We place elemental analyzers in soil, fuel and waste laboratories under service contracts, and we pay for every repair ourselves. We need a bench analyzer for carbon, sulfur and chlorine in solids, with its own sampler.

1. Burn solid samples in oxygen, with the sample at 1,300 °C. Inorganic carbon must be determined separately, by acid, without anyone moving the sample by hand.
2. Hold 48 samples and work through them unattended. Our boats are alumina, 54 x 11 x 8 mm, with an eye at one end. Whatever handles them must carry 30 g.
3. Fit a bench 2.0 m wide and 0.75 m deep, under a shelf 0.9 m above it. That includes a 15-inch monitor, keyboard and mouse.
4. Run from 230 V sockets fused at 16 A, and from oxygen at 2 to 4 bar through hose of 4 mm bore. Our computers have RS-232 ports.
5. Two people carry it in. No separately carried unit may exceed 40 kg, and the whole must stay under 90 kg.
6. Surfaces that the operator touches stay below 60 °C in a 35 °C room. An overheating furnace must switch off without help from software.
7. Spilled acid, up to a full 150 ml bottle, must not reach the electrics.
8. In a power cut, a raised sample may sink by 20 mm at most.
9. Our technician changes the combustion tube, heating elements and gas traps on site with hand tools.
10. We take 150 a year. Aim for 12,000 euros each, built and tested, with tooling spread over five years.

Processes and suppliers are your choice.

## Design

**What the boat and the bench settle**

The boat decides the scale. With 3 g of sample it weighs about 7.5 g, so 30 g leaves a wide margin, and the handling forces come from friction and acceleration instead. The hard demands are heat, reach and bench space: a boat must travel from a magazine, past an acid dose, into a 1,300 °C zone and back.

**Four units on one line**

One housing would be simplest to align, but the whole is budgeted at 69 kg, which breaks the 40 kg carrying limit. I split it into a detector module (295 mm wide), furnace cabinet (513), acid platform (292) and sampler (500), with 2 mm gaps. A screw head in an upright slot centres platform and sampler on the tube's line, levelling feet set the height, and straps at the rear join the units.

**The furnace**

Four silicon carbide rods of 58 V and 500 W in series suit 230 V and draw 500 / 58 = 8.6 A. The fibre is 54 mm thick round a 92 mm chamber. At 0.3 W/m K it loses about 2π x 0.3 x 0.28 x 1,270 / ln(200/92) = 0.9 kW through its side, against 2 kW installed.

The alumina tube is 28 mm outside and 22 inside, and runs in fluoroelastomer rings outside the fibre. They stand about 200 °C, and the lock begins only 38 mm from the fibre, so their temperature has to be worked out and measured before release. The tube grows about 8e-6 x 280 x 1,300 = 2.9 mm and has 4 mm free before the lock's face. The gas lock is turned aluminium with fins; the dust trap is turned stainless steel. A 5 mm steel bracket holds the trap when the tube is pushed in. For an estimated seal drag of 50 N, 170 mm above the foot, its 60 mm section sees 50 x 170 / 250 = 34 MPa.

**Two strokes into the heat**

The boat must move 565 mm, from the deck to the chamber. A single stroke would need 149 mm more rail, bed and belt than the 416 mm of travel that a 500 mm sampler gives. Instead, the sampler's arm pushes a sliding rod with two cut-outs: it feeds 325 mm, takes a second grip and goes on to 565. Only the boat and an alumina hook enter the furnace. The aluminium rod ends its stroke inside the glass reactor, 155 mm from the cabinet wall.

**Forty-eight boats within reach**

A flat magazine of eight rows, 27 mm apart, puts the far row 269 mm from the track. The arm would grow by 187 mm and its tail would stand 0.80 m back, off the bench. I use a wheel of eight trays with six boats each, so the arm reaches one row, 80 mm from the track.

Trays hung freely would tip, since their weight lies to one side of the pins. Cranks of 12 mm and a ring on a fixed eccentric hold them level. Discs and ring are acetal, so the pins run in them without bushes.

With four neighbouring rows full and four empty, the wheel is out of balance by 2.61 x 6 x 0.0075 x 9.81 x 0.065 = 0.075 N m. A 0.42 N m stepper, taken at a third of its holding torque and geared 3:1, gives 0.4.

**Arm, lift and gripper**

The cost aim rules out servos with encoders. Steppers count from home switches, and I rate them at a third of holding torque.

- Along the track: 0.14 N m on a pulley of 6.37 mm radius gives 22 N. About 1.6 kg moves; reaching 150 mm/s in 0.1 s takes 2.4 N. The rest is for bellows, energy chain and hook, whose drag must be measured.
- Front to back: 0.02 N m on a 4 mm lead at 45 % efficiency gives 14 N. Accelerating the arm takes under 1 N.
- Lift: 0.04 N m on a pinion of 6.8 mm radius gives over 5.5 N. A spring carries the lift's 1.7 N. It pulls 1.7 N raised and 5.1 N at the bottom, so the motor's worst steady load is 3.4 N.
- Gripper: a cradle goes under the boat and two spring fingers hold it down. The gear motor's 0.06 N m at a 38 mm lever gives 1.6 N, against 0.3 N of payload.

Profile rails of size 15, 12 and 9 guide the three slides. The stainless blade that carries the cradle is 2 x 24 mm. At the belt's 44 N peak it sees 44 x 36 / 192 = 8 MPa of bending where it leaves the lift's foot, and 3 x 44 x 10 / 96 = 14 MPa of twist, since the push acts 10 mm in front of it.

**Acid and gas**

The boat stops in the reactor under the acid neck, and oxygen sweeps the released gas to the detector. The bottle stands in a tray where its 150 ml would be about 14 mm deep. The deck's rear edge turns up 12 mm behind the tower's front. The acid pump sits in a drained bay before a splash wall.

The reactor's heater runs at 80 °C, 20 above the limit for touch. A guard of aluminium sheet therefore stands over its block and the glass above it, 7 mm clear of the tube, with slots on top and a gap of 4.5 mm below for air. It slides in from the front once the reactor hangs on the tower, and four screws hold it to the deck.

Furnace gas goes through a heated cock either to the carbon and sulfur detector or through sulfuric acid to the chlorine cell. The cell is PTFE in a PVC socket.

**Sheet, bar and four moulds**

At 150 a year, housings are laser-cut and bent 1.5 mm sheet with tapped flanges; every bend has an inside radius of one thickness. Steel takes most threads, and aluminium serves for covers, the chlorine compartment's liner and plain side walls. The axes' brackets and slides are cut from aluminium plate or milled from block.

Only the three doors and the sampler's front get moulds. They are faceted ABS shells with 3.5 mm walls and drafted posts. The door frames are routed. One design of furnace end, rail end plate and carousel disc serves both ends. Motors, rails, glassware, gas units and ceramics are bought.

**Leads and hoses**

Gas hoses are 6 x 4 on barbs. The arm's five leads run through an energy chain of 28 mm radius in a trough behind the beam, then up a duct into the arm's tail. Each mains inlet has its own earth stud. A limiter with its own thermocouple and a bimetal cut-out lie in the contactor's coil lead, so either drops the heating without the control board.

**Building and repairing it**

Furnace, partition and carousel are built on the bench, then set on their floors before the walls close. The track axis goes in between the sampler's side walls; arm and lift follow. The units are joined last and the deck levelled to the tube's bore.

Traps unclip from the tower's front. The tube comes out through the lock after the heater's guard, reactor and lock face are off, but its 494 mm would meet the sampler's deck, so the sampler is unstrapped and drawn aside. The acid tray is lifted out before the guard, whose screws go back in fresh sealant. The rods come out leftward, which needs the module moved and the cabinet's left panel off. That is the price of a short, straight boat path; the buyer, who pays for repairs, has still to be asked about it.

**Check against the brief**

1. Sample at 1,300 °C: to be tested. Inorganic carbon without handling: met by the layout, as the acid neck lies 273 mm along the first stroke of 325.
2. 48 boats: met, 8 x 6. Payload of 30 g: met on force; grip to be tested. The cock is turned by hand, so one unattended run covers carbon and sulfur or chlorine, not both. A mixed run needs a motor on the cock and a fifth output on the control board, whose four are taken.
3. Bench: met as drawn, still without the arm's hood. Width is 1.75 m of 2.0 over the hook's cover, depth about 0.66 m of 0.75 over the arm's leads, height 0.77 m of 0.9 over the monitor.
4. Supply: met, about 2.2 kW or 9.6 A of 16 in all; the oxygen inlet fits the hose. Cabinet, platform and sampler each take an RS-232 port; whether the computer has three must be asked.
5. Mass: 69 kg budgeted; a parts estimate gives 76 kg. Both are under 90, but each unit is still to be weighed.
6. Touch temperature: to be tested. Across its 7 mm of air the heater's guard takes up about 0.028 / 0.007 + 6 = 10 W/m² K, the 6 by radiation, and sheds about as much to the room. It then settles near (80 + 35) / 2 = 58 °C, so close to the 60 °C that its surface has to be measured. So has the glass beside the guard and round the acid neck, where the guard is cut away. The cock's lever stands 6 mm off a jacket at 120 °C, which needs an insulating cover that isn't in the model yet. How long a burnt boat must cool before it returns to its tray has to be worked out. The furnace sheds about 5 kW/m² from its shell, and relies on the fan and heat shield. Independent switch-off: met by the circuit.
7. Acid: to be tested. Tray, upstand and drained bay hold back a spill. The deck's rear bend reliefs, 1.5 x 4.5 mm, would let it into the electrics' bay, so acid-proof sealant fills them and runs along both side edges of the deck. The screws of the heater and of its guard, which pass through the deck above that bay, are set in it too. The wash bottle's 30 ml of sulfuric acid hangs beside the cabinet's pump and valves and still needs a tray.
8. Power cut: to be tested. The spring carries the raised lift's own weight, so only the 0.3 N of a 30 g payload pulls it down. Without friction it drops at most 2 x 0.3 / 0.046 = 13 mm, and comes to rest at half of that. A spring that pulled 1.4 N raised would let it drop 2 x 0.6 / 0.046 = 26 mm, past the 20 mm allowed. Each spring must therefore be checked to pull at least 1.7 + 0.3 - 0.46 = 1.54 N raised.
9. Service on site: possible with hand tools, but units must be moved for tube and rods, and the guard's screws sealed afresh after a change of tube; to be tried.
10. Cost: not costed. Parts, building, testing and a 750th of the tooling have to be added up against 12,000 euros. Steppers, shared pieces, sheet and only four moulds serve it.

Two more weak spots remain. There is no stop button or guard round the arm, which can push with 44 N; only the mains switch cuts the drives. A clear hood must enclose the arm's sweep, with a switch that cuts the drives when it is lifted, and with vents, as oxygen spills from the reactor's open end beside it. The hood's room on the bench has to be worked out. Without encoders, a lost step goes unseen until the next homing, so the arm must home before each boat.

The model below lacks the hood, the cock's cover and motor, and the wash bottle's tray. I won't release it without the hood, cover and tray, nor without the cock's motor unless the buyer, still to be asked, needs no mixed runs.

design.py (build123d, millimetres) builds the pieces and their assembly, and ends with product, the parts list, where each made piece names the folder of its shop programs. Its other words: bodies: what moves as one, the first standing still; joins: how the copies of a body hold; joints: a tree, each at 0 in the pose drawn; stops: copies that meet at the end of a range; loops: pins that close a linkage; couples: gears, screws, belts and cables; springs: their two ends; cables: drawn only; order: each copy with the way it comes from, and how far; show: about six seconds of the product at work; slings: cloth or cord fast to two bodies; bends: pressed aside as the other moves; yearly: how many are made in a year; spec: the ratings, loads, sizes and flows of such a product; drives: what moves each axis; tools: tool points with their payload. Part 1 of 6:

FILE: design.py
"""Combustion analyzer for solids: detector module, furnace cabinet, inorganic-carbon platform and a sampler for 48 boats."""

import math
from functools import cache

from build123d import *


# ---- Housings: each unit is drawn from its left face, on the bench
T = 1.5  # sheet; every bend has an inside radius of one thickness; M3 tapped in it has three pitches, and strips at over 1 kN
FOOT_H, HEIGHT, DEPTH, SHORT_DEPTH = 5, 460, 550, 524
MODULE_W, CABINET_W, PLATFORM_W, SAMPLER_W, UNIT_GAP = 295, 513, 292, 500, 2
LEAN = 11  # of all fronts
KNEE, PLATFORM_KNEE, SAMPLER_KNEE = (40, 50), (50, 44), (23, 47)  # y, z where front and chin meet
RIM, LIP, RIM_SCREW, STAGGER = 20, 24, 11, 15  # flanges; screws of neighbouring units miss each other by STAGGER
SIDE_SCREW_Y = (190, 445)
SAMPLER_SCREW_Y = (190, 483)
BACK_SCREW_X, FOOT_X, FOOT_Y = 45, 35, (120, 495)
LINK_X, LINK_Z, LINK_W = 14, (70, 100), 50  # straps that keep the units in line
LOCATOR_AT, LOCATOR_HOLE, LOCATOR_SLOT = (385, 60), 4.2, (16, 7.2)  # a screw's head in an upright slot centres each unit on the track
FOOT_GAP, FOOT_STUD, CLINCH_HOLE = 1.5, 14, 8.7  # the feet level the track: 1.5 down and 4 up

# ---- Frames and doors, in the plane of the front: x across, y up the slope, z outward
FRAME_T, FRAME_H, FRAME_CHAMFER, FRAME_BAR, WINDOW_Y = 16, 416, 8, 32, (34, 388)
FRAME_SCREW_X, FRAME_SCREW_Y = 60, (13, 404)
DOOR_GAP, DOOR_EDGE, DOOR_SPLIT, DOOR_WALL, DOOR_EASE = 1.5, 9, 1.5, 3.5, 1.5
DOOR_ROUND, RIB_ROUND = DOOR_WALL / 2, DOOR_WALL / 4  # inside corners between walls, and the roots of ribs and grip wells
DOOR_PROFILE = ((9, 0), (28, 28.5), (389, 23.5), (408, 0))
DOOR_SAG, OUTER_FACET, MIDDLE_FACET = 8, 40, 15
GROOVE_Y, GROOVE_W, GROOVE_DEEP = (78, 338), 2.4, 1
BAND_Y, BAND_FLOOR, BAND_T, SHORT_BAND = (168, 249), 15.8, 3, 168
GRIP_W, GRIP_OPEN, GRIP_FLOOR, DIMPLE_PITCH = 45, 25, 5.5, 9
HINGE_Y, PIVOT_IN, PIVOT_OUT, DOOR_SWING = (75, 345), 3.5, 4, 90
LEAF_SCREW_X, HINGE_SCREW, RIB_Y = (44, 76), (12, 15), 13  # from the pivot and from the hinge's middle
CATCH_Y, CATCH_IN, LAMP_IN, LAMP_SEAT = 25, 32, 38, 17
STRIKE_D, STRIKE_T, STRIKE_STUD = 12, 2.5, (2.9, 6.5)  # covers the magnet
FRONT_PROFILE, FRONT_FACET, FRONT_GROOVE = ((0, 0), (25, 33), (118, 25), (130, 0)), 17, 72
FRONT_LAMP_X, FRONT_LAMP_SEAT, FRONT_SCREW_X, FRONT_SCREW_Y = (37, 69, 101), 22.5, (25, 250, 475), (40, 105)

# ---- Furnace: x from the cabinet's right face, y and z from the tube's axis
TRACK_Y, TUBE_Z = 385, 176
TUBE_D, TUBE_BORE, TUBE_X = 28, 22, (-450, 44)  # it is drawn out through the lock, once the face is off
FIBRE_D, FIBRE_X, CHAMBER_D, CHAMBER_END = 200, (-352, -72), 92, (66, 42)  # the thick end wall is on the side of terminals and outlet
END_T, END_W, END_FOOT, END_SCREW_Y, TIE_D = 2, 230, 26, 85, 5
ROD_D, ROD_CIRCLE, ROD_OUT, ROD_POCKET, HOLDER_D, HOLDER_IN, CLAMP_L = 12, 32, 66, 14, 20, 20, 12
COUPLE_AT = ((40, 0), (0, 40))  # between the rods and clear of the dust trap
SHELL_T, SHELL_SLOT, SHELL_PITCH = 1, (6, 40), (20, 54)
LOCK_D, LOCK_NECK, LOCK_L, LOCK_SPIGOT, LOCK_IN, LOCK_FACE, LOCK_BORE = 64, 50, 48, 44, 34, 12, 32
FIN_W, FIN_GAP, FINS, LOCK_SCREW_R, FACE_SCREW_R, PORT_X = 4, 4, 5, 27, 20.5, -8
SEAL_SEAT, SEAL_GROOVE, SEAL_W, SEAL_IN = 28.3, 32.2, 3.3, 8  # for O-ring 28 x 2.5
FACE_SEAT, FACE_GROOVE, FACE_SEAL_W, FACE_SEAL_Z, FACE_FLOOR = 30.4, 33.2, 2.6, 8, 4  # for the reactor, in O-ring 30 x 2
TRAP_D, TRAP_L, TRAP_SEAT, TRAP_ROOM, TRAP_SCREW_R, TRAP_PORT_Z = 50, 50, 20, 40, 9, 15
TRAP_ROOT, TRAP_GROOVE, TRAP_GROOVES = 38, 3, (22, 27, 32, 37, 42)  # cooling fins over the seal
BRACKET_T, BRACKET_W, BRACKET_NECK, BRACKET_TOP, BRACKET_FOOT = 5, 60, (30, 35), 10, 60  # it holds the trap while the tube is pushed in and drawn out
BRACKET_SCREW_X, BRACKET_SCREW_Y = (12, 52), 20
WASHER_AT, WASHER_L, WASHER_CLIPS, COCK_OUT = (135, 60), 100, (25, 80), 42  # the sulfuric acid's wash bottle
WASHER_COLLAR = 49  # the bottle rests on its upper clip by this collar
PARTITION_Y, PARTITION_SCREW_X, TOP_SCREW_X, SHIELD_Z, SHIELD_DEEP = 255, (60, 256, 453), (330, 453), 291, 255
PEEP, O2_KNOB, O2_OUTLET = (196, 411), (404, 357), (394, 336)  # y, z on the right wall
FAN_AT, FAN_HOLES = (256, 370), 105

# ---- Chlorine compartment
LINER_Y, SHELF_Z, LINER_IN, LINER_CLEAR = 250, 108, 5, 45
LINER_HEAD, LINER_HEAD_X, ANODE_AT = 48, (40, 230), (8, 15)
SHELF_Y, SHELF_LEG = 88, 40  # the shelf's apron stands on two legs, behind the floor's chin
CELL_AT, SOCKET_D, SOCKET_H, SOCKET_FLOOR, SOCKET_BORE, STIRRER_SCREW = (100, 175), 116, 46, 8, 58, 50
POT_D, POT_H, POT_BORE, POT_FLOOR, CELL_LID_T, CELL_SCREW_R, ELECTRODE_AT, CELL_PORTS = 92, 96, 60, 8, 8, 38, (-8, 0), ((-12, 14), (12, -8))
SPIGOT_L, SPIGOT_GROOVE, SPIGOT_SEAL = 8, 56, 3.8  # for O-ring 55 x 2.5
ADSORBER_X, ADSORBER_Z, ADSORBER_L, ADSORBER_D, ADSORBER_CLIPS, ADSORBER_OUT = 245, 268, 220, 18, (-68, 68), 20
LINER_PLUGS, LINER_PORTS, LINER_SOCKETS = ((145, 425), (225, 388), (145, 345)), ((250, 415), (190, 122)), ((150, 285), (150, 267), (168, 267))
LINER_SIGNAL, LINER_UNION = (52, 268), (52, 310)

# ---- Platform; what hangs on the tower is placed in the tower's face
PLATFORM_Z, TOWER_TOP_Y, TOWER_LEAN = 112, 451, 9
TOWER_SCREWS, PLATFORM_SCREW_Y = ((490, 449), (452, 390)), (120, 330)
U_TUBE_X, U_TUBE_GAUGE, U_TUBE_D, U_TUBE_Y, U_TUBE_CLIP, U_TUBE_OUT = 93.5, 43, 20, (132, 339), 284, 28
DRYER_X, DRYER_D, DRYER_Y, DRYER_CLIPS, DRYER_OUT = 228, 45, (103, 328), (142, 286), 42
COOLER_X, COOLER_Y, COOLER_SIZE, PELTIER_T, COOLER_SCREW = 178, 253, (39, 59, 39), 6, 12
REACTOR_X, REACTOR_D, REACTOR_CLIPS, REACTOR_PORTS, REACTOR_FLARE = (51, 290), 30, (82, 246), (274, 101), (27, 8)
CONDENSER_D, CONDENSER_CLIP, COOLER_GROOVE, SINK_SIZE = 12, 140, 16, (50, 70, 25)
SWITCH_AT, TOWER_KNOB = (270, 316), (255, 165)
TOWER_PORTS, TOWER_TOP_PORTS, DECK_PORTS = ((128, 104), (253, 294), (148, 134), (143, 236)), ((45, 478), (280, 509)), ((60, 240), (85, 240), (165, 215))
SPLASH_Y, SPLASH_PORTS, UPSTAND = 255, ((150, 85), (190, 85)), 12  # the acid pump stands before a wall, in a drained bay
HEATER_X, HEATER_W, HEATER_Y, HEATER_H, HEATER_SCREW_Y = 128, 40, (255, 394), 22, (275, 305, 335)
HEATER_GAP, HEATER_STEP, HEATER_PAD = 4, 375, 1  # it stands on ceramic spacers, and its saddle holds the glass through a gap pad
GUARD_W, GUARD_FRONT, GUARD_Y, GUARD_TOP = 65, 48, (215.5, 392, 402), 198  # inside width, front flap; front, rear of the walls and of the top
GUARD_GLASS, GUARD_FOOT, GUARD_SCREW = (366, 157, 193.5), (10.5, 290), (40, (302, 340))  # the reactor passes through the walls; the feet begin behind the deck's grommets
DRIP_TRAY_AT, DRIP_TRAY_SIZE, BOTTLE_AT = (72, 152), (124, 124, 40), (93, 132)

# ---- Computer, on the cabinet and the module
MONITOR_AT, MONITOR_TURN, MONITOR_SIZE, MONITOR_Z, BEZEL = (-488, 316), 8, (338, 250, 22), 516, 21
KEYBOARD_AT, KEYBOARD_SIZE, MOUSE_AT = (-550, 205), (430, 150, 28), (-285, 215)

# ---- Sampler
TOP_Z, TOP_REAR, TOP_SCREW, DECK_Z, DECK_T = 175, 350, (14, 81), 166, 3
BEAM_Y, BEAM_Z, BEAM_LIP, BEAM_SCREWS, BEAM_SLOT = 434, 250, 9, ((446, 225), (446, 182)), (312, 486, 177)
CAP_SEAM, CAP_SCREWS = 0.5, ((506, 225), (490, 182))  # the beam's end caps stand on the side walls
NOTCH_W, NOTCH_Z, DECK_SCREW_X, DECK_SCREW_Y = 34, 158, (14, 250, 470), (359, 425)
WHEEL_Y, WHEEL_Z, WHEEL_R, TRAYS, PLACES, PLACE_PITCH = 245, 135, 65, 8, 6, 68
TRAY_L, TRAY_Y, TRAY_T, TRAY_NOTCH, PIN_D, PIN_SEAT, PIN_IN, LEFT_PIN, RIGHT_PIN = 431, (-16, 11), 8, (27, 10), 4, 3.98, 12, 24, 16
BOAT_L, BOAT_W, BOAT_H, EYE_X = 54, 11, 8, 31
KEY_AT, KEY_D, KEY_L, KEY_SEAT = (-EYE_X, 3.5), 3, 12, 2.98  # a pin stands where the eye of a reversed boat would lie
PIN_SLIP, FLAT, FLAT_L, TRAY_SCREW_IN, LEAD_IN = 4.03, 0.5, 7, 6, 0.5  # flats clock cranks, trays, hubs and pulley
DISC_D, DISC_T, DISC_X, CRANK, CRANK_T, RING_T, ECCENTRIC_D = 142, 6, (28, 466), 12, 6, 5, 48
LEFT_STAND_X, RIGHT_STAND_X, STAND_W, STAND_SCREW_Y, BEARING_SEAT, BEARING_FIT = (8, 15, 21), (473, 481), 64, 22, 6, 15.99
SHAFT_D, JOURNAL_D, SHAFT_X, HUB_SCREW_R = 10, 8, (14.5, 20.1, 473.9, 497.5), 12.5
WHEEL_TEETH, PULLEY_TEETH, WHEEL_BELT, WHEEL_CENTRES = 60, 20, 280, 99.2  # GT2
BLOCK_W, BLOCK_Y, BLOCK_TOP, BLOCK_STEP, BLOCK_SCREW_Y, BLOCK_SCREW_X = 32, (155, 335), 210, (291, 215), (172, 324), 11
LID_T, LID_REAR, LID_HINGE_X, LID_HINGE_Y, LID_SCREW_Y, HANDLE_L, HANDLE_SCREW = 4, 288, 9, 225, 15, 110, 40
LID_SWING = 120  # past its balance, so that it stays open
HOOK_W, HOOK_H, HOOK_PIN_X, HOOK_PLAY, STRIP_X, STRIP_W, STRIP_T, STRIP_SCREW_X = 6, 6, 431, 0.2, (112, 478), 10, 3, (128, 240, 352, 464)
STRIP_LEAD = (10, 3)  # the ends of the hook rails lead the rod back in
GUIDE_X, GUIDE_W, GUIDE_T, GUIDE_SCREW_X, WELL = (32, 62), 9, 5, (38, 56), (65, 95, 374, 416)
SLIDER_X, SLIDER_W, SLIDER_H, CUT_X, CUT_L, CUT_FLOOR, LUG = (424, 640), 9, 10, (452, 614), 26, 4.5, (6, 13)  # the far end, with the second cut-out
BRIDGE_X, BRIDGE_SCREW_X, BRIDGE_SCREW_Y, HOOK_COVER_W, HOOK_COVER_Z = (480, 545), (488, 510, 537), 10, 32, (159, 183)

# ---- X axis, inside the beam but for the energy chain in its trough behind
X_HOME, X_RAIL_Y, BED_Y, BED_Z, BED_T, BED_TAB, BED_SCREW_Y = 89, 462, (440, 518), 204, 8, (485, 510), (463, 474)
X_END_T, X_END_Y, X_END_Z, X_END_SCREW, X_END_DOWEL, X_END_REAR_Z, DOWEL_L = 8, (456, 522.5), (132, 230.5), (508, 140), (466, 164), 190, 12  # the back's upper screws lie below the cable duct's way
X_BELT_Y, X_MOTOR_X, X_IDLER_X, X_SWITCH_AT, BUFFER_AT = 497, 468, 20, (30, 474), (475, 214)
RISER_W, RISER_Y, RISER_STEP, BELT_LUG, BELT_SCREW_Z = 34, (444, 512), (479, 227), (12, 485.5, 206.5), (209.7, 222.3)
RISER_TOP, RISER_GRIP, WEB_W = 230, 5, 8  # only a web rises between the bellows
BELLOWS_TOP, PLEATS, PLEAT_LEG, BELLOWS_T = 249, 18, 17.5, 0.4  # each closes to 36 and opens to 490; the buffers leave 36.4 and 452.6
CHAIN_H, CHAIN_W, CHAIN_R, CHAIN_PITCH, CHAIN_L, CHAIN_WALL, CHAIN_EAR = 15, 23, 28, 20, 320, 2.5, (20, 3)
CHAIN_FIXED, TROUGH_X, TROUGH_Z, TROUGH_W, TROUGH_SCREW_X = 282, (58, 308), 144, 31, (90, 290)

# ---- Arm: x from its middle
ARM_W, ARM_Y, ARM_Z, HEAD_PLATE_T, HEAD_SCREW_X = 60, (365, 601), (264, 324), 2, 25.6
SADDLE_Z, SADDLE_T, SADDLE_SCREW_Y, SADDLE_DOWEL_Y, Y_BLOCK_AT, Y_RAIL_Y = 252, 6, (497, 507), 452, (-10, 470), 505
Y_BLOCK_SUNK = 1  # the heads of the block's screws lie below the saddle's face
ARM_PLATE_Z, ARM_PLATE_T, Y_TRAVEL, POST_X, POST_Y, POST_W, Y_SCREW_Z, NUT_SCREW = 271, 8, (-82, 16), 14, (470, 478), 15, 300, 7.6
TAIL_Y, TAIL_SCREW_X, COVER_SCREW_Y, COVER_SCREW_Z, Y_SWITCH_AT = (561, 567), (-22, 22), (373, 392, 564), 310, (-20.5, 452)
HEAD_REAR, HEAD_WALL, HEAD_TOP, HEAD_SLOT, HEAD_FOOT_X, Z_SWITCH_AT = 416, 4.5, 321, (-19, 23), (-14, 17), (5, 282)
DUCT_X, DUCT_Y, DUCT_Z, DUCT_SCREW_X, DUCT_TONGUE = (32, 72), (526, 542), (200, 328), (42, 62), 18
MAST_Y, MAST_Z, Z_BLOCK_Z, Z_TRAVEL, RACK_T, RACK_W = 401, (251, 391), 302.5, (-74, 3), 10, 8
GEAR_MODULE, PINION_TEETH, PINION_Z, PINION_W, PINION_HUB = 0.8, 17, 304, 9, (11, 6)
LIFT_FOOT_Z, LIFT_FOOT_REAR, BLADE_T, BLADE_EAR, BLADE_SCREWS, STOP_T = (252, 287), 408, 2, 4, ((5, 258), (5, 274)), 3
CRADLE_L, CRADLE_Z, CRADLE_BACK, CRADLE_RIB, CRADLE_SCREW = 24, 225.5, 9, (5, 9.5), (6, 9)
ROCKER_AT, ROCKER_Z, ROCKER_FRONT, ROCKER_EAR, FINGER_X, FINGER_T, FINGER_W, GRIP_SWING = (423, 266), (252, 257), 409, (17, 23), 20, 0.4, 6, 14
FINGER_SCREW_Y, FINGER_R, FINGER_LEG = 413.5, 3.2, 16  # shut, the lower legs lie level and are drawn 0.7 into the boat's rim
MOUNT_X, MOUNT_Y, MOUNT_SCREW_Y = (6, 13, 14.5), (416.5, 432, 448), (436, 444)  # the gear motor's bracket
SPRING_AT, SPRING_Z, SPRING_D, SPRING_WIRE, SPRING_COILS, SPRING_FREE = (-3, 387), (256, 317), 11.5, 0.7, 42, 35  # carries the lift's weight; its free length is taken between post and pin, with half hooks round them
SPRING_TENSION = 0.65  # newtons, wound into its closed coils
ANCHOR_D, ANCHOR_L, CROSS_PIN_L = 4, 10, 50

# ---- Standard units, as their makers size them
RAILS = {  # rail width, height, hole pitch; block height, gap, width, length, holes along and across, thread depth
    9: (9, 6.5, 20, 10, 2, 20, 28.9, 10, 15, 3),
    12: (12, 8, 25, 13, 3, 27, 45.4, 20, 20, 3.5),
    15: (15, 10, 40, 16, 4, 32, 58.8, 25, 25, 4),
}
RAIL_L = {9: MAST_Z[1] - MAST_Z[0], 12: 150, 15: 480}
STEPPERS = {  # NEMA frames: side, length, hole pitch, thread, thread depth, shaft length
    11: (28, 32, 23, 2.5, 2.5, 115),
    14: (35, 28, 26, 3, 4, 22),
    17: (42.3, 40, 31, 3, 4.5, 24),
}
PILOT_D, BELT_PITCH, BELT_W, BELT_BACK, BELT_LAND, BELT_TOOTH = 22, 2, 6, 0.38, 0.25, 0.7
N20_FACE, N20_GEARS, N20_CAN, N20_HOLES, N20_BOSS, N20_SHAFT = (12, 10), 9, 15, 9, 4, (3, 10)  # N20 gear motor: two M1.6 in its face
BOARD_T, BOARD_IN, STANDOFF_H, MOTOR_BOARD, MODULE_BOARD, CELL_BOARD = 1.6, 5, 8, (150, 110), (120, 90), (110, 90)
PLUG_ROWS = {  # the connectors along a board's two long edges
    MODULE_BOARD: (("supply", "serial", "out 1", "out 2", "out 3", "out 4"), ("through", "lamp", "detector", "sensor", "flow", "valves")),
    CELL_BOARD: (("supply", "serial", "stirrer", "pump"), ("lamp", "electrode", "anode", "spare cell")),
    MOTOR_BOARD: (("supply", "x", "y", "z", "carousel", "grip", "serial"), ("lamps", "boat", "x home", "y home", "z home", "index", "spare")),
}
PLUG_PITCH, PLUG_IN = 17, 7
EARS = {"supply": (90, 0), "relay": (72, 0), "contactor": (66, 0), "bench": (328, 60), "pump": (84, 0), "valve": (84, 0), "cock": (56, 0), "flow": (80, 0), "cut-out": (24, 0), "C14": (36, 0), "C20": (42, 0), "serial": (25, 0)}  # hole spacings
CUT_OUTS = {"C14": (27.5, 31.5), "C20": (32.5, 24.5), "serial": (20.5, 11.4), "switch": (19.2, 22), "breaker": (44.5, 22)}  # IEC 60320 inlets, the C14 with its fuse; D-sub 9, shell E, mounted from behind; rockers
BARB_D, BARB_BORE, BARB_L, HOSE_D, ACID_D = 4.5, 3, 9, 6, 2  # all gas hoses are 6 x 4, on barbs; the acid runs in PTFE tube 2 x 1, in ferrules
JACK_THREAD = (2.85, 0.635)  # 4-40 UNC
SENSOR_PITCH, SENSOR_GAP, SENSOR_L, SHORT_SENSOR_L = 0.5, 0.5, 22, 12  # M4 x 0.5; they switch at 1 on steel and 0.35 on aluminium, and are set by their threads
HEADS = {  # diameter, height and key of screw heads
    "ISO7380": {3: (5.7, 1.65, 2), 4: (7.6, 2.2, 2.5)},
    "EARTHING": {3: (5.7, 1.65, 2)},
    "ISO4762": {1.6: (3, 1.6, 1.5), 2.5: (4.5, 2.5, 2), 3: (5.5, 3, 2.5), 4: (7, 4, 3)},
    "ISO10642": {3: (6.72, 1.86, 2)},
    "ISO4026": {2.5: (2.5, 0, 1.3), 3: (3, 0, 1.5)},
    "TAPPING": {2.9: (5.5, 2.41, 0), 3.5: (6.6, 2.9, 0)},
}
Y_LEAD, NECK_D, SMALL_CAP, LARGE_CAP, BOTTLE_CAP = 4, 18, (18, 24, 14, 8), (45, 64, 24, 8), (45, 54, 24, 6)  # caps: thread, outside, skirt, top
CLEAR = {1.6: 1.8, 2.5: 2.9, 3: 3.4, 4: 4.5, 5: 5.5}
TAP_DRILL = {2.5: 2.05, 3: 2.5, 4: 3.3, 5: 4.2, 6: 5, 8: 6.8}
PITCH = {1.6: 0.35, 2.5: 0.45, 3: 0.5, 4: 0.7, 5: 0.8, 6: 1, 8: 1.25, 18: 3, 45: 4}  # metric, and GL18 and GL45 on glass
PILOT_HOLE, WIDE_PILOT, LAMP_HOLE, GROMMET_HOLE, BULKHEAD_HOLE = 2.2, 2.8, 5.1, 10, 8.2  # pilots for tapping screws 2.9 and 3.5

# ---- Worked out from the sizes above
X, Y, Z = Vector(1, 0, 0), Vector(0, 1, 0), Vector(0, 0, 1)
CUT, BASE, TOP = Mode.SUBTRACT, (Align.CENTER, Align.CENTER, Align.MIN), (Align.CENTER, Align.CENTER, Align.MAX)
FLOOR_Z = FOOT_H + T
SLOPE, TOWER_SLOPE = math.tan(math.radians(LEAN)), math.tan(math.radians(TOWER_LEAN))
TOWER_FOOT_Y = TOWER_TOP_Y - (HEIGHT - PLATFORM_Z) * TOWER_SLOPE
TIE_R = (FIBRE_D + TIE_D) / 2
FIBRE_L = FIBRE_X[1] - FIBRE_X[0]
ROD_L = ROD_OUT + FIBRE_L - CHAMBER_END[1] + ROD_POCKET
PLACE_X = [SAMPLER_W / 2 + (k - (PLACES - 1) / 2) * PLACE_PITCH for k in range(PLACES)]
TRAY_ANGLES = [360 / TRAYS * (1.5 - k) for k in range(TRAYS)]
TRAY_AT = [(WHEEL_R * math.sin(math.radians(a)), WHEEL_R * math.cos(math.radians(a))) for a in TRAY_ANGLES]
X_BLOCK_TOP, X_BELT_Z = BED_Z + RAILS[15][3], BED_Z + 12
PULLEY_R, PINION_R = PULLEY_TEETH * BELT_PITCH / (2 * math.pi), GEAR_MODULE * PINION_TEETH / 2
BELT_OUTSIDE, BELT_INSIDE = X_BELT_Y - PULLEY_R - BELT_BACK, X_BELT_Y - PULLEY_R + BELT_LAND + BELT_TOOTH
X_LIMIT = T + X_END_T + 3 + RAILS[15][6] / 2
X_TRAVEL = (round(X_LIMIT - X_HOME, 2), round(SAMPLER_W - X_LIMIT - X_HOME, 2))
HOOK_TRAVEL = SLIDER_X[1] - LUG[0] - GUIDE_X[1]
MAST_X = HEAD_SLOT[0] + RAILS[9][3]
PINION_X = MAST_X + RACK_T - GEAR_MODULE + PINION_R
BLADE_Y = TRACK_Y + CRADLE_BACK
ARM_INSIDE = ARM_W / 2 - T
SPRING_ENDS = (SPRING_Z[0] + ANCHOR_D / 2, SPRING_Z[1] - KEY_D / 2)
CHAIN_Y, CHAIN_Z = DUCT_Y[0] + T + CHAIN_W / 2, (TROUGH_Z + CHAIN_H / 2, TROUGH_Z + CHAIN_H / 2 + 2 * CHAIN_R)
CHAIN_MOVING = X_HOME + DUCT_X[0]
CHAIN_BEND = (CHAIN_FIXED + CHAIN_MOVING + math.pi * CHAIN_R - CHAIN_L) / 2
LID_PIVOT = (LID_HINGE_Y, BLOCK_TOP + LID_T + 4)

CABINET = Pos(-CABINET_W, 0, 0)
MODULE = Pos(-CABINET_W - UNIT_GAP - MODULE_W, 0, 0)
PLATFORM = Pos(UNIT_GAP, 0, 0)
SAMPLER = Pos(PLATFORM_W + 2 * UNIT_GAP, 0, 0)
FRONT = Pos(0, *KNEE) * Rot(90 - LEAN, 0, 0)
DOOR = FRONT * Pos(0, 0, FRAME_T + DOOR_GAP)
SAMPLER_FRONT = Pos(0, *SAMPLER_KNEE) * Rot(90 - LEAN, 0, 0)
TOWER = Pos(0, TOWER_FOOT_Y, PLATFORM_Z) * Rot(90 - TOWER_LEAN, 0, 0)
FURNACE = Pos(0, TRACK_Y, TUBE_Z)
WHEEL = SAMPLER * Pos(0, WHEEL_Y, WHEEL_Z)
TRACK = SAMPLER * Pos(0, TRACK_Y, DECK_Z)
ARM = SAMPLER * Pos(X_HOME, 0, 0)
_, REACTOR_Y, REACTOR_OUT = (TOWER.inverse() * FURNACE).position


# ======================================================================== features


def spot(x, y, z, way=Z, across=None):
    """A place whose z axis points along way: where a screw's head bears, or a unit sits."""
    return Location(Plane((x, y, z), x_dir=across or (Y if abs(way.X) > 0.9 else X), z_dir=way))


def moved(frame, spots):
    return [frame * s for s in spots]


def grid(along, across, z=0, way=Z):
    """Two or four places about the origin."""
    return [spot(x, y, z, way) for x in (-along / 2, along / 2) for y in sorted({-across / 2, across / 2})]


def ring(radius, count, start=0):
    return [(radius * math.cos(a), radius * math.sin(a)) for a in (math.radians(start + 360 * k / count) for k in range(count))]


def outline(plane, corners):
    """A sketch through corners (u, v); a third number rounds that corner."""
    with BuildSketch(plane) as sketch:
        Polygon(*[c[:2] for c in corners], align=None)
        for c in corners:
            if len(c) > 2 and c[2]:
                fillet(sketch.vertices().sort_by_distance((c[0], c[1], 0))[0], c[2])
    return sketch.sketch


def rectangle(u0, u1, v0, v1, r=0):
    return [(u0, v0, r), (u1, v0, r), (u1, v1, r), (u0, v1, r)]


def prism(way, corners, start, end, mode=Mode.ADD):
    """Extrudes corners (y, z) along X, (x, z) along Y or (x, y) along Z."""
    plane = Plane.YZ if way == X else Plane.XZ if way == Y else Plane.XY
    extrude(outline(Plane(way * start, plane.x_dir, plane.z_dir), corners), end - start, way, mode=mode)


def box(x0, x1, y0, y1, z0, z1, mode=Mode.ADD):
    with Locations(((x0 + x1) / 2, (y0 + y1) / 2, (z0 + z1) / 2)):
        Box(abs(x1 - x0), abs(y1 - y0), abs(z1 - z0), mode=mode)


def bosses(spots, d, height, mode=Mode.ADD):
    with Locations(*spots):
        Cylinder(d / 2, height, align=BASE, mode=mode)


def holes(spots, d, depth):
    with Locations(*spots):
        Cylinder(d / 2, depth, align=TOP, mode=CUT)


def tapped(spots, d, depth):
    """Blind threads, drilled three pitches deeper."""
    holes(spots, d, depth)
    holes(spots, TAP_DRILL[d], depth + 3 * PITCH[d])


def countersunk(spots, d, depth, sunk=0):
    mouth = 1.12 * d + sunk
    holes(spots, CLEAR[d], depth)
    with Locations(*spots):
        Cone(CLEAR[d] / 2, mouth, mouth - CLEAR[d] / 2, align=TOP, mode=CUT)


def slots(spots, length, width, depth):
    with BuildSketch(*[Plane(s) for s in spots]) as sketch:
        SlotOverall(length, width)
    extrude(sketch.sketch, -depth, mode=CUT)


def turned(profile, mode=Mode.ADD):
    """Revolves corners (radius, z) about Z."""
    revolve(outline(Plane.XZ, profile), Axis.Z, mode=mode)


def hexagon(flats, z0, z1, mode=Mode.ADD):
    prism(Z, ring(flats / math.sqrt(3), 6), z0, z1, mode)


def folded(way, path, start, end, t=T, r=None):
    """Sheet bent along path, with its thickness on the left hand."""
    r, points = r or t, [Vector(*p) for p in path]
    runs = [(b - a).normalized() for a, b in zip(points, points[1:])]
    face, back = [], []
    for point, a, b in zip(points, runs[:1] + runs, runs + runs[-1:]):
        other, turn = point + Z.cross(a + b) * (t / (1 + a.dot(b))), a.cross(b).Z
        radii = (0, 0) if abs(turn) < 1e-6 else (r + t, r) if turn > 0 else (r, r + t)
        face.append((point.X, point.Y, radii[0]))
        back.append((other.X, other.Y, radii[1]))
    prism(way, face + back[::-1], start, end)


def flange(start, end, inward, rise, length, t=T):
    """A square flange, its outer corner from start to end, with a relief at each end."""
    start, end = Vector(start), Vector(end)
    run, span = (end - start).normalized(), (end - start).length
    across = [Plane(p, inward, inward.cross(rise)) for p in (start - run * t, start)]
    extrude(outline(across[0], rectangle(0, 3 * t, 0, t)), span + 2 * t, run, mode=CUT)
    extrude(outline(across[1], [(0, 0, 2 * t), (3 * t, 0), (3 * t, t), (t, t, t), (t, length), (0, length)]), span, run)


def front_y(knee, z):
    return knee[0] + (z - knee[1]) * SLOPE


def chin(knee):
    """Where the 45 degree chin meets the underside."""
    return (knee[0] + knee[1] - FOOT_H, FOOT_H)


# ======================================================================== where screws and units sit


def left_of(places, stagger=STAGGER):
    return [spot(0, y + stagger, z, -X) for y, z in places]


def right_of(width, places):
    return [spot(width, y, z, X) for y, z in places]


def side_screws(width, places, stagger=STAGGER):
    return left_of(places, stagger) + right_of(width, places)


def back_screws(width, depth, heights=(FOOT_H + RIM_SCREW, HEIGHT - RIM_SCREW)):
    return [spot(x, depth, z, Y) for z in heights for x in (BACK_SCREW_X, width - BACK_SCREW_X)]


def feet(width):
    return [spot(x, y, FOOT_H, -Z) for x in (FOOT_X, width - FOOT_X) for y in FOOT_Y]


def frame_screws(width, rows=FRAME_SCREW_Y):
    return [spot(x, y, -T, -Z) for y in rows for x in (FRAME_SCREW_X, width - FRAME_SCREW_X)]


def link_screws(x, depth):
    return [spot(x, depth + T, z, Y) for z in LINK_Z]


def ears(places, kind, t=2):
    return [p * s for p in places for s in grid(*EARS[kind], t)]


def board_holes(size, z=0):
    return grid(size[0] - 2 * BOARD_IN, size[1] - 2 * BOARD_IN, z)


def plug_at(size, name):
    row = 0 if name in PLUG_ROWS[size][0] else 1
    names = PLUG_ROWS[size][row]
    return Pos((names.index(name) - (len(names) - 1) / 2) * PLUG_PITCH, (size[1] / 2 - PLUG_IN) * (1 - 2 * row), BOARD_T)


DOORS = {  # unit width, left and right edge, their facets, and the side of the hinges
    "module": (MODULE_W, DOOR_EDGE, MODULE_W - DOOR_EDGE, OUTER_FACET, OUTER_FACET, -1),
    "left": (CABINET_W, DOOR_EDGE, (CABINET_W - DOOR_SPLIT) / 2, OUTER_FACET, MIDDLE_FACET, -1),
    "right": (CABINET_W, (CABINET_W + DOOR_SPLIT) / 2, CABINET_W - DOOR_EDGE, MIDDLE_FACET, OUTER_FACET, 1),
}


def hinges(door):
    """In the door's frame: z along the pivot, x into the opening, y into the cabinet."""
    _, x0, x1, _, _, side = DOORS[door]
    return [spot(x0 + PIVOT_IN if side < 0 else x1 - PIVOT_IN, y, PIVOT_OUT, Y * -side, X * -side) for y in HINGE_Y]


def leaf_screws(door):
    return [h * spot(x, 0, 0, Y) for h in hinges(door) for x in LEAF_SCREW_X]


def hinge_screws(door):
    return [h * spot(HINGE_SCREW[0], PIVOT_OUT + DOOR_GAP + FRAME_T + 2, s * HINGE_SCREW[1], Y) for h in hinges(door) for s in (-1, 1)]


def catch_x(door):
    _, x0, x1, _, _, side = DOORS[door]
    return x1 - CATCH_IN if side < 0 else x0 + CATCH_IN


def striker(door):
    return spot(catch_x(door), CATCH_Y, STRIKE_T - DOOR_GAP, -Z)


def door_lamp(door):
    return spot(DOORS[door][2] - LAMP_IN, GROOVE_Y[0], LAMP_SEAT - 1)


def band_x(door):
    _, x0, x1, left, _, side = DOORS[door]
    start = round(x0 + (BAND_FLOOR + 1) * math.tan(math.radians(left)))
    return start, round(x1 - GRIP_OPEN) if side < 0 else start + SHORT_BAND


LOW_SIDE = [(y, FOOT_H + RIM_SCREW) for y in SIDE_SCREW_Y]
HIGH_SIDE = [(y, HEIGHT - RIM_SCREW) for y in SIDE_SCREW_Y]

# cabinet
PARTITION_FEET = [spot(x, PARTITION_Y - 11, FLOOR_Z + T) for x in PARTITION_SCREW_X]
PARTITION_HEAD = [spot(x, PARTITION_Y - 11, HEIGHT) for x in TOP_SCREW_X]
SHIELD_SCREWS = [spot(x, PARTITION_Y + 2 * T, SHIELD_Z + 12, Y) for x in PARTITION_SCREW_X[::2]]
END_PLATES = [Pos(FIBRE_X[1], 0, 0), Pos(FIBRE_X[0], 0, 0) * Rot(0, 0, 180)]
END_FEET = [spot(END_FOOT - 10, s * END_SCREW_Y, FLOOR_Z + END_T - TUBE_Z) for s in (-1, 1)]
TRAP_END = TUBE_X[0] + TRAP_SEAT - TRAP_L
TRAP_FEET = [spot(TRAP_END + x, s * BRACKET_SCREW_Y, FLOOR_Z + BRACKET_T - TUBE_Z) for x in BRACKET_SCREW_X for s in (-1, 1)]
TRAP_SCREWS = [spot(TRAP_END - BRACKET_T, s * TRAP_SCREW_R, 0, -X) for s in (-1, 1)]
FURNACE_FEET = moved(CABINET.inverse() * FURNACE, [p * s for p in END_PLATES for s in END_FEET])
LOCK = spot(0, 0, 0, X)  # z along the tube, y up
LOCK_SCREWS = [spot(x, y, -T, -Z) for x, y in ring(LOCK_SCREW_R, 4, 45)]
FACE_SCREWS = [spot(x, y, LOCK_L + LOCK_FACE) for x, y in ring(FACE_SCREW_R, 2, 25)]
LOCK_PORT = spot(0, LOCK_SPIGOT / 2, PORT_X, Y)
TRAP_PORT = spot(-TRAP_D / 2, 0, TRAP_PORT_Z, -X)
BENCH, CABINET_PUMP, VALVE, FLOW_SENSOR = (spot(x, PARTITION_Y, z, -Y) for x, z in ((256, 385), (330, 120), (372, 250), (205, 278)))  # gas parts behind the doors
COCK, WASHER = spot(CABINET_W + TRAP_END + TRAP_PORT_Z, PARTITION_Y, TUBE_Z, -Y), spot(WASHER_AT[0], PARTITION_Y - DRYER_OUT, WASHER_AT[1])
WASHER_CLIPS_AT = [spot(WASHER_AT[0], PARTITION_Y, WASHER_AT[1] + z, -Y) for z in WASHER_CLIPS]
FILTER_AT, DAMPERS_AT = spot(115, PARTITION_Y, 255, -Y), [spot(250, PARTITION_Y, 120, -Y, Z), spot(400, PARTITION_Y, 70, -Y)]
CABINET_SUPPLY, CABINET_BOARD, RELAY, LIMITER, CONTACTOR = (spot(x, PARTITION_Y + T, z, Y) for x, z in ((75, 385), (200, 385), (335, 340), (335, 405), (450, 345)))
PARTITION_PORTS = [spot(x, PARTITION_Y, z, -Y) for x, z in ((482, 215), (482, 260), (485, 400), (470, 430), (180, 322), (270, 322), (22, 320), (22, 280), (22, 235), (482, 110), (482, 70), (235, 322))]
CUT_OUT = Pos(300, 400, SHIELD_Z + T)
FAN = spot(FAN_AT[0], DEPTH - T, FAN_AT[1], -Y)
FAN_SCREWS = moved(FAN, grid(FAN_HOLES, FAN_HOLES, -T, -Z))
CABINET_INLET, BREAKER, CABINET_SERIAL, GAS_INLET, EXHAUST = (spot(x, DEPTH, z, Y) for x, z in ((450, 400), (380, 400), (130, 420), (470, 215), (455, 60)))
CABINET_LINK, *CABINET_UNIONS = (spot(x, DEPTH, z, Y) for x, z in ((30, 415), (30, 215), (450, 100), (488, 420)))  # the units plug together here
# earth studs: the inlet's own, a second on the floor, and one on each panel that carries or faces 230 V; x points along the lug
CABINET_EARTHS = [spot(420, 530, FLOOR_Z + 1), spot(420, 512, FLOOR_Z + 1), spot(410, DEPTH - T - 1, 130, -Y, -Z), spot(CABINET_W - T - 1, 536, 160, -X, -Z)]
CORNER_SCREWS = [spot(CABINET_W + T, SHORT_DEPTH + 15, z + STAGGER, X) for z in LINK_Z]

# module
LINER_FEET = [spot(x, LINER_Y + 15, FLOOR_Z + T) for x in (22, MODULE_W / 2, MODULE_W - 22)]
LINER_HEAD_SCREWS = [spot(x, LINER_Y + LINER_HEAD - 10, HEIGHT) for x in LINER_HEAD_X]
SHELF_SCREWS = [spot(x, LINER_Y + T, SHELF_Z - 12, Y) for x in (40, MODULE_W / 2, MODULE_W - 40)]
SHELF_PLUG = spot(MODULE_W - 65, SHELF_Y, 70, -Y)
CELL = Pos(*CELL_AT, SHELF_Z)
STIRRER_SCREWS = grid(2 * STIRRER_SCREW, 0, -T - 2, -Z)
CELL_LID = CELL * Pos(0, 0, SOCKET_FLOOR + POT_H)
CELL_SCREWS = [spot(x, y, CELL_LID_T) for x, y in ring(CELL_SCREW_R, 3, 90)]
ADSORBER = spot(ADSORBER_X, LINER_Y, ADSORBER_Z, -Y)
ADSORBER_CLIPS_AT = [ADSORBER * Pos(0, y, 0) for y in ADSORBER_CLIPS]
MODULE_BOARD_AT = spot(100, LINER_Y + T, 190, Y)
LINER_PLUGS_AT, LINER_PORTS_AT, LINER_SOCKETS_AT = ([spot(x, LINER_Y, z, -Y) for x, z in row] for row in (LINER_PLUGS, LINER_PORTS, LINER_SOCKETS))
SHELF_PORT, CELL_UNION, CELL_SIGNAL = (spot(x, LINER_Y, z, -Y) for x, z in ((30, 70), LINER_UNION, LINER_SIGNAL))
MODULE_PUMP, MODULE_EXHAUST = Pos(165, 400, FLOOR_Z) * Rot(0, 0, 180), spot(240, DEPTH, 110, Y)
MODULE_LINK, MODULE_UNION = (spot(x, DEPTH, z, Y) for x, z in ((265, 415), (265, 215)))

# platform
PLATFORM_LOW = [(y, FOOT_H + RIM_SCREW) for y in SIDE_SCREW_Y]
PLATFORM_DECK_SCREWS = [(y, PLATFORM_Z - RIM_SCREW) for y in PLATFORM_SCREW_Y]
U_TUBE = Pos(U_TUBE_X, U_TUBE_Y[0], U_TUBE_OUT)
U_CLIPS = [Pos(U_TUBE_X + s * U_TUBE_GAUGE / 2, U_TUBE_CLIP, 0) for s in (-1, 1)]
DRYER = spot(DRYER_X, DRYER_Y[0], DRYER_OUT, Y)
DRYER_CLIPS_AT = [Pos(DRYER_X, y, 0) for y in DRYER_CLIPS]
REACTOR_CLIPS_AT = [Pos(x, REACTOR_Y, 0) * Rot(0, 0, 90) for x in REACTOR_CLIPS]
COOLER = Pos(COOLER_X, COOLER_Y, 0)
COOLER_SCREWS = grid(2 * COOLER_SCREW, 0, PELTIER_T + COOLER_SIZE[2])
CONDENSER_CLIP_AT = Pos(COOLER_X, CONDENSER_CLIP, 0)
HEATER = Pos(HEATER_X, 0, PLATFORM_Z + HEATER_GAP)
SADDLE_AXIS = spot(-HEATER_W / 2, TRACK_Y, TUBE_Z - HEATER.position.Z, X)
HEATER_SCREWS = [spot(s * 10, y, HEATER_H) for s, y in zip((1, -1, 1), HEATER_SCREW_Y)]
HEATER_LOCK = spot(0, HEATER_Y[0] + 8, HEATER_H / 2 + 12)
GUARD_SCREWS = [spot(HEATER_X + s * GUARD_SCREW[0], y, PLATFORM_Z + T) for s in (-1, 1) for y in GUARD_SCREW[1]]
ACID_PUMP, PLATFORM_BOARD, SOURCE_VALVE = (Pos(x, y, FLOOR_Z) for x, y in ((90, 190), (190, 330), (150, 475)))
PLATFORM_SUPPLY = spot(170, SHORT_DEPTH - T, 230, -Y)  # high on the back, above all that holds acid
SPLASH_FEET, SPLASH_PORTS_AT = [spot(x, SPLASH_Y + 13, FLOOR_Z + T) for x in (40, PLATFORM_W - 40)], [spot(x, SPLASH_Y, z, -Y) for x, z in SPLASH_PORTS]
PLATFORM_INLET, PLATFORM_SERIAL = (spot(x, SHORT_DEPTH, z, Y) for x, z in ((80, 70), (200, 70)))
PLATFORM_UNIONS = [spot(40, SHORT_DEPTH, z, Y) for z in (160, 425)]
PLATFORM_EARTHS = [spot(75, 435, FLOOR_Z + 1, Z, Y), spot(235, 435, FLOOR_Z + 1, Z, Y), spot(255, SHORT_DEPTH - T - 1, 110, -Y, -Z), TOWER * spot(DRYER_X, 205, -T - 1, -Z, -Y)]

# sampler
SAMPLER_LOW = [(y, FOOT_H + RIM_SCREW) for y in SAMPLER_SCREW_Y]
SAMPLER_SIDE, CAP_SIDE = side_screws(SAMPLER_W, SAMPLER_LOW) + side_screws(SAMPLER_W, [X_END_SCREW], 0), side_screws(SAMPLER_W, BEAM_SCREWS + CAP_SCREWS, 0)
SIDE_DOWELS = side_screws(SAMPLER_W, [X_END_DOWEL], 0)
SAMPLER_BACK = back_screws(SAMPLER_W, SHORT_DEPTH, [FOOT_H + RIM_SCREW]) + [spot(x, SHORT_DEPTH, X_END_REAR_Z, Y) for x in (T + X_END_T / 2, SAMPLER_W - T - X_END_T / 2)]
FRONT_SCREWS = [spot(x, y, -T, -Z) for x in FRONT_SCREW_X for y in FRONT_SCREW_Y]
FRONT_LAMPS = [spot(x, FRONT_GROOVE, FRONT_LAMP_SEAT - 1) for x in FRONT_LAMP_X]
TOP_SCREWS = [spot(x, TOP_SCREW[1], TOP_Z) for x in (TOP_SCREW[0], SAMPLER_W - TOP_SCREW[0])]
DECK_SCREWS = [spot(x, y, DECK_Z) for x in DECK_SCREW_X for y in DECK_SCREW_Y]
STRIP_Y, GUIDE_Y = (HOOK_W + 0.4 + STRIP_W) / 2, (BOAT_W + 0.6 + GUIDE_W) / 2
STRIP_SCREWS = [spot(x, s * STRIP_Y, STRIP_T) for x in STRIP_SCREW_X for s in (-1, 1)]
GUIDE_SCREWS = [spot(x, s * GUIDE_Y, GUIDE_T) for x in GUIDE_SCREW_X for s in (-1, 1)]
BRIDGE_H = HOOK_COVER_Z[1] - T - DECK_Z
BRIDGE_SCREWS = [spot(x, s * BRIDGE_SCREW_Y, BRIDGE_H + min(k, 1) * T) for k, x in enumerate(BRIDGE_SCREW_X) for s in (-1, 1)]
BLOCK_TIES, BLOCK_SCREWS = ([spot(x, y, z, way) for x in (BLOCK_SCREW_X, SAMPLER_W - BLOCK_SCREW_X)] for y, z, way in zip(BLOCK_SCREW_Y, (BLOCK_TOP, TOP_Z - T), (Z, -Z)))
LID_HINGES = [Pos(x, *LID_PIVOT) for x in (LID_HINGE_X, SAMPLER_W - LID_HINGE_X)]
LID_POST_SCREWS = [h * Pos(0, LID_SCREW_Y, 18) for h in LID_HINGES]
LID_LEAF_SCREWS = [h * Pos(0, -LID_SCREW_Y, 0) for h in LID_HINGES]
LID_NUTS = [s * spot(0, 0, -4 - LID_T, -Z) for s in LID_LEAF_SCREWS]
SKIRT = Pos(SAMPLER_W / 2, BLOCK_Y[0] - 0.5 - LID_T, TOP_Z) * Rot(90 - LEAN, 0, 0)
HANDLE_SCREWS = moved(Pos(0, 12, 0), grid(2 * HANDLE_SCREW, 0, -LID_T, -Z))
STAND_SCREWS = [spot(sum(xs[:2]) / 2, s * STAND_SCREW_Y, FOOT_H - WHEEL_Z, -Z) for xs in (LEFT_STAND_X, RIGHT_STAND_X) for s in (-1, 1)]
WHEEL_MOTOR = spot(RIGHT_STAND_X[0], 0, -WHEEL_CENTRES, X)
WHEEL_SWITCH = spot(DISC_X[1] + DISC_T + SENSOR_GAP, 22, -30, -X)
HUBS = [spot(DISC_X[0] + DISC_T, 0, 0, X), spot(DISC_X[1], 0, 0, -X, -Y)]
HUB_SCREWS = [spot(x, y, 3) for x, y in ring(HUB_SCREW_R, 4, 45)]
CRANK_X = DISC_X[0] - 0.5 - CRANK_T
FLAT_X = (DISC_X[0] + DISC_T + 8, DISC_X[1] - 8, RIGHT_STAND_X[0] + 12)  # under the set screws of both hubs and of the pulley
TRAY_SCREW = spot(TRAY_SCREW_IN - TRAY_L / 2, 0, PIN_D / 2 - FLAT + 3)
KEY_PINS = [Pos(x - SAMPLER_W / 2 + KEY_AT[0], KEY_AT[1], -TRAY_T / 2) for x in PLACE_X]
X_RAIL, X_BLOCK = Pos(SAMPLER_W / 2, X_RAIL_Y, BED_Z), Pos(0, X_RAIL_Y, BED_Z)
X_MOTOR = Pos(X_MOTOR_X, X_BELT_Y, BED_Z - BED_T)
BED_SCREWS = [spot(x, y, BED_Z - BED_T / 2, way) for x, way in ((T, -X), (SAMPLER_W - T, X)) for y in BED_SCREW_Y]
BELT_SCREWS = [spot(-BELT_LUG[0] / 2, BELT_INSIDE + T, z, Y) for z in BELT_SCREW_Z]
SAMPLER_SUPPLY, MOTOR_BOARD_AT = Pos(110, 440, FLOOR_Z), Pos(300, 430, FLOOR_Z)
SAMPLER_INLET, SAMPLER_SERIAL, SAMPLER_SWITCH, SAMPLER_PORT = (spot(x, SHORT_DEPTH, z, Y) for x, z in ((56, 55), (56, 95), (125, 55), (325, CHAIN_Z[0])))  # clear of the energy chain
TROUGH_SCREWS = [spot(x, SHORT_DEPTH + T, TROUGH_Z - 13, Y) for x in TROUGH_SCREW_X]
CHAIN_FEET = [spot(CHAIN_FIXED + CHAIN_EAR[0] / 2, CHAIN_Y + s * 8, TROUGH_Z + CHAIN_EAR[1]) for s in (-1, 1)]
SAMPLER_EARTHS = [spot(185, 495, FLOOR_Z + 1), spot(390, 500, FLOOR_Z + 1), spot(435, SHORT_DEPTH - T - 1, 70, -Y, -Z)]
X_SWITCH, BOAT_SENSOR = Pos(*X_SWITCH_AT, BED_Z + RAILS[15][4] - SENSOR_GAP), spot(66, BEAM_Y, DECK_Z + 6, -Y)

# arm
Y_RAIL, Y_BLOCK = (spot(Y_BLOCK_AT[0], y, ARM_PLATE_Z, -Z, Y) for y in (Y_RAIL_Y, Y_BLOCK_AT[1]))
Z_RAIL, Z_BLOCK = (spot(MAST_X, MAST_Y, z, -X, Z) for z in (sum(MAST_Z) / 2, Z_BLOCK_Z))
Y_MOTOR, Z_MOTOR = spot(POST_X, TAIL_Y[1], Y_SCREW_Z, -Y), spot(PINION_X, HEAD_REAR, PINION_Z, -Y)
ARM_PLATE_TOP = ARM_PLATE_Z + ARM_PLATE_T
SADDLE_FEET, SADDLE_DOWEL = [spot(0, y, SADDLE_Z + SADDLE_T) for y in SADDLE_SCREW_Y], Pos(0, SADDLE_DOWEL_Y, SADDLE_Z - 7)
POST_SCREWS = [spot(POST_X + s * 4, sum(POST_Y) / 2, SADDLE_Z, -Z) for s in (-1, 1)]
NUT_SCREWS = [spot(POST_X, POST_Y[0], Y_SCREW_Z + s * NUT_SCREW, -Y) for s in (-1, 1)]
TAIL_SCREWS = [spot(x, sum(TAIL_Y) / 2, ARM_PLATE_Z, -Z) for x in TAIL_SCREW_X]
HEAD_FEET = [spot(x, HEAD_REAR - HEAD_WALL, ARM_PLATE_Z + ARM_PLATE_T / 2, -Y) for x in HEAD_FOOT_X]

HEAD_SCREWS = [spot(s * HEAD_SCREW_X, ARM_Y[0], sum(ARM_Z) / 2, -Y) for s in (-1, 1)]
COVER_SCREWS = [spot(s * ARM_W / 2, COVER_SCREW_Y[k], COVER_SCREW_Z, X * s) for s, k in ((-1, 0), (1, 0), (1, 1), (-1, 2))]
DUCT_SCREWS = [spot(x, DUCT_Y[0] + T, SADDLE_Z + SADDLE_T / 2, Y) for x in DUCT_SCREW_X]
CHAIN_HEAD = [spot(DUCT_X[0] + x, DUCT_Y[0] + T + CHAIN_EAR[1], CHAIN_Z[1], Y) for x in (8.5, 15.5)]
GRIP_MOTOR, MOUNT_SCREWS = spot(MOUNT_X[1], *ROCKER_AT, X), [spot((MOUNT_X[0] + MOUNT_X[2]) / 2, y, ARM_PLATE_TOP) for y in MOUNT_SCREW_Y]
GRIP_MOTOR_SCREWS = moved(GRIP_MOTOR, grid(N20_HOLES, 0, MOUNT_X[2] - MOUNT_X[1]))
FINGER_SCREWS = [spot(s * FINGER_X, FINGER_SCREW_Y, ROCKER_Z[0] - FINGER_T, -Z) for s in (-1, 1)]
ROCKER_SCREW = spot(sum(ROCKER_EAR) / 2, ROCKER_AT[0] + N20_SHAFT[0] / 2 - FLAT + 3, ROCKER_AT[1], Y)
BLADE_TOP = [spot(x, BLADE_Y, z, -Y) for x, z in BLADE_SCREWS]
ANCHOR, CROSS_PIN = spot(SPRING_AT[0], BLADE_Y, SPRING_Z[0], -Y), spot(-CROSS_PIN_L / 2, SPRING_AT[1], SPRING_Z[1], X)
Z_FLAG = spot(Z_SWITCH_AT[0], LIFT_FOOT_REAR, Z_SWITCH_AT[1], Y)  # the home switch sees this screw's head
BLADE_LOW = [spot(s * CRADLE_SCREW[0], BLADE_Y + BLADE_T, CRADLE_Z + CRADLE_SCREW[1], Y) for s in (-1, 1)]
STOP_SCREW = spot(MAST_X + 4, MAST_Y, MAST_Z[1] + STOP_T)
PINION = spot(PINION_X, MAST_Y - 5, PINION_Z, Y)
PINION_SCREW = spot(0, -PINION_HUB[0] / 2, PINION_W + PINION_HUB[1] / 2, -Y)
Y_SWITCH, Z_SWITCH = spot(*Y_SWITCH_AT, ARM_PLATE_Z - RAILS[12][4] + SENSOR_GAP, -Z), spot(Z_SWITCH_AT[0], LIFT_FOOT_REAR + SENSOR_GAP, Z_SWITCH_AT[1], -Y)
ARM_PORT, TAIL_PORT, GRIP_PORT = spot(-16, ARM_Y[1], 300, Y), spot(-13, TAIL_Y[0], 300, -Y), spot(-22, ROCKER_AT[0], ARM_PLATE_Z, -Z)


def rail_holes(size, z=0, way=Z):
    pitch = RAILS[size][2]
    count = round(RAIL_L[size] / pitch)
    return [spot((k - (count - 1) / 2) * pitch, 0, z, way) for k in range(count)]


def block_screws(size, grip):
    return grid(*RAILS[size][7:9], RAILS[size][3] + grip)


def motor_screws(size, grip):
    return grid(STEPPERS[size][2], STEPPERS[size][2], grip)


X_RAIL_SCREWS = moved(X_RAIL, rail_holes(15, -BED_T, -Z))
Y_RAIL_SCREWS = moved(Y_RAIL, rail_holes(12, -ARM_PLATE_T, -Z))
Z_RAIL_SCREWS = moved(Z_RAIL, rail_holes(9, 3))
LIFT_FOOT_SCREWS, RACK_SCREWS = Z_RAIL_SCREWS[:2], Z_RAIL_SCREWS[4:]
RISER_SCREWS = moved(X_BLOCK, block_screws(15, RISER_GRIP))
Y_BLOCK_SCREWS = moved(Y_BLOCK, block_screws(12, SADDLE_T - Y_BLOCK_SUNK))
Z_BLOCK_SCREWS = moved(Z_BLOCK, block_screws(9, ARM_INSIDE + HEAD_SLOT[0]))


# ======================================================================== housings


def floor_tray(width, knee, depth, lip, side_places):
    """The features that all four floors share: chin, rear and side flanges, feet."""
    lip_top = [(front_y(knee, knee[1] + lip), knee[1] + lip)] if lip else []
    folded(X, [*lip_top, knee, chin(knee), (depth - T, FOOT_H), (depth - T, FOOT_H + RIM)], T, width - T)
    for x, inward in ((T, X), (width - T, -X)):
        flange((x, chin(knee)[0] + 15, FOOT_H), (x, depth - 15, FOOT_H), inward, Z, RIM)
    holes(side_screws(width, side_places) + back_screws(width, depth, [FOOT_H + RIM_SCREW]), 3, 2 * T)
    holes(feet(width), CLINCH_HOLE, T)


def top_sheet(width):
    lip_z = HEIGHT - LIP
    folded(X, [(DEPTH - T, HEIGHT - RIM), (DEPTH - T, HEIGHT), (front_y(KNEE, HEIGHT), HEIGHT), (front_y(KNEE, lip_z), lip_z)], T, width - T)
    for x, inward in ((T, X), (width - T, -X)):
        flange((x, front_y(KNEE, HEIGHT) + 15, HEIGHT), (x, DEPTH - 15, HEIGHT), inward, -Z, RIM)
    holes(side_screws(width, HIGH_SIDE) + back_screws(width, DEPTH, [HEIGHT - RIM_SCREW]), 3, 2 * T)
    holes(moved(FRONT, frame_screws(width, FRAME_SCREW_Y[1:])), CLEAR[3], T)


def side_sheet(x):
    prism(X, [chin(KNEE), (DEPTH, FOOT_H), (DEPTH, HEIGHT), (front_y(KNEE, HEIGHT), HEIGHT), KNEE], x, x + T)


def back_sheet(width, depth):
    box(T + 0.2, width - T - 0.2, depth - T, depth, FOOT_H, HEIGHT)
    holes(back_screws(width, depth), CLEAR[3], T)


def vents(x, depth, z, columns, rows, pitch=12):
    """A field of upright slots in a back panel."""
    slots([spot(x + (i - (columns - 1) / 2) * pitch, depth, z + k * 50, Y, Z) for i in range(columns) for k in range(rows)], 40, 5, T)


def cut_outs(**places):
    """For sockets, which are screwed on, and for switches, which snap in."""
    for kind, place in places.items():
        w, h = CUT_OUTS[kind]
        extrude(outline(Plane(place), rectangle(-w / 2, w / 2, -h / 2, h / 2, 2 * (kind in EARS))), -T, mode=CUT)
        if kind == "serial":
            slots([place], EARS[kind][0] + 3.1, 3.1, T)
        elif kind in EARS:
            holes(ears([place], kind, 0), 3, T)


def make_module_floor():
    with BuildPart() as floor:
        floor_tray(MODULE_W, KNEE, DEPTH, LIP, LOW_SIDE)
        holes(moved(FRONT, frame_screws(MODULE_W, FRAME_SCREW_Y[:1])), CLEAR[3], T)
        holes(LINER_FEET + ears([MODULE_PUMP], "pump"), 3, 4)
        slots([spot(CELL_AT[0] + 12 * k, CELL_AT[1], FLOOR_Z, Z, Y) for k in range(-3, 4)], 80, 5, T)  # cooling air for the stirrer
    return floor.part


def make_cabinet_floor():
    with BuildPart() as floor:
        floor_tray(CABINET_W, KNEE, DEPTH, LIP, LOW_SIDE)
        holes(moved(FRONT, frame_screws(CABINET_W, FRAME_SCREW_Y[:1])), CLEAR[3], T)
        holes(PARTITION_FEET + FURNACE_FEET, 3, 4)
        holes(moved(CABINET.inverse() * FURNACE, TRAP_FEET), 3, BRACKET_T + T)
        holes(CABINET_EARTHS[:2], CLEAR[4], 4)
        slots([spot(200 + 12 * k, TRACK_Y, FLOOR_Z, Z, Y) for k in range(17)], 80, 5, T)  # cooling air under the furnace
    return floor.part


def make_module_top():
    with BuildPart() as top:
        top_sheet(MODULE_W)
        holes(LINER_HEAD_SCREWS, CLEAR[3], T)
    return top.part


def make_cabinet_top():
    with BuildPart() as top:
        top_sheet(CABINET_W)
        holes(PARTITION_HEAD, CLEAR[3], T)
    return top.part
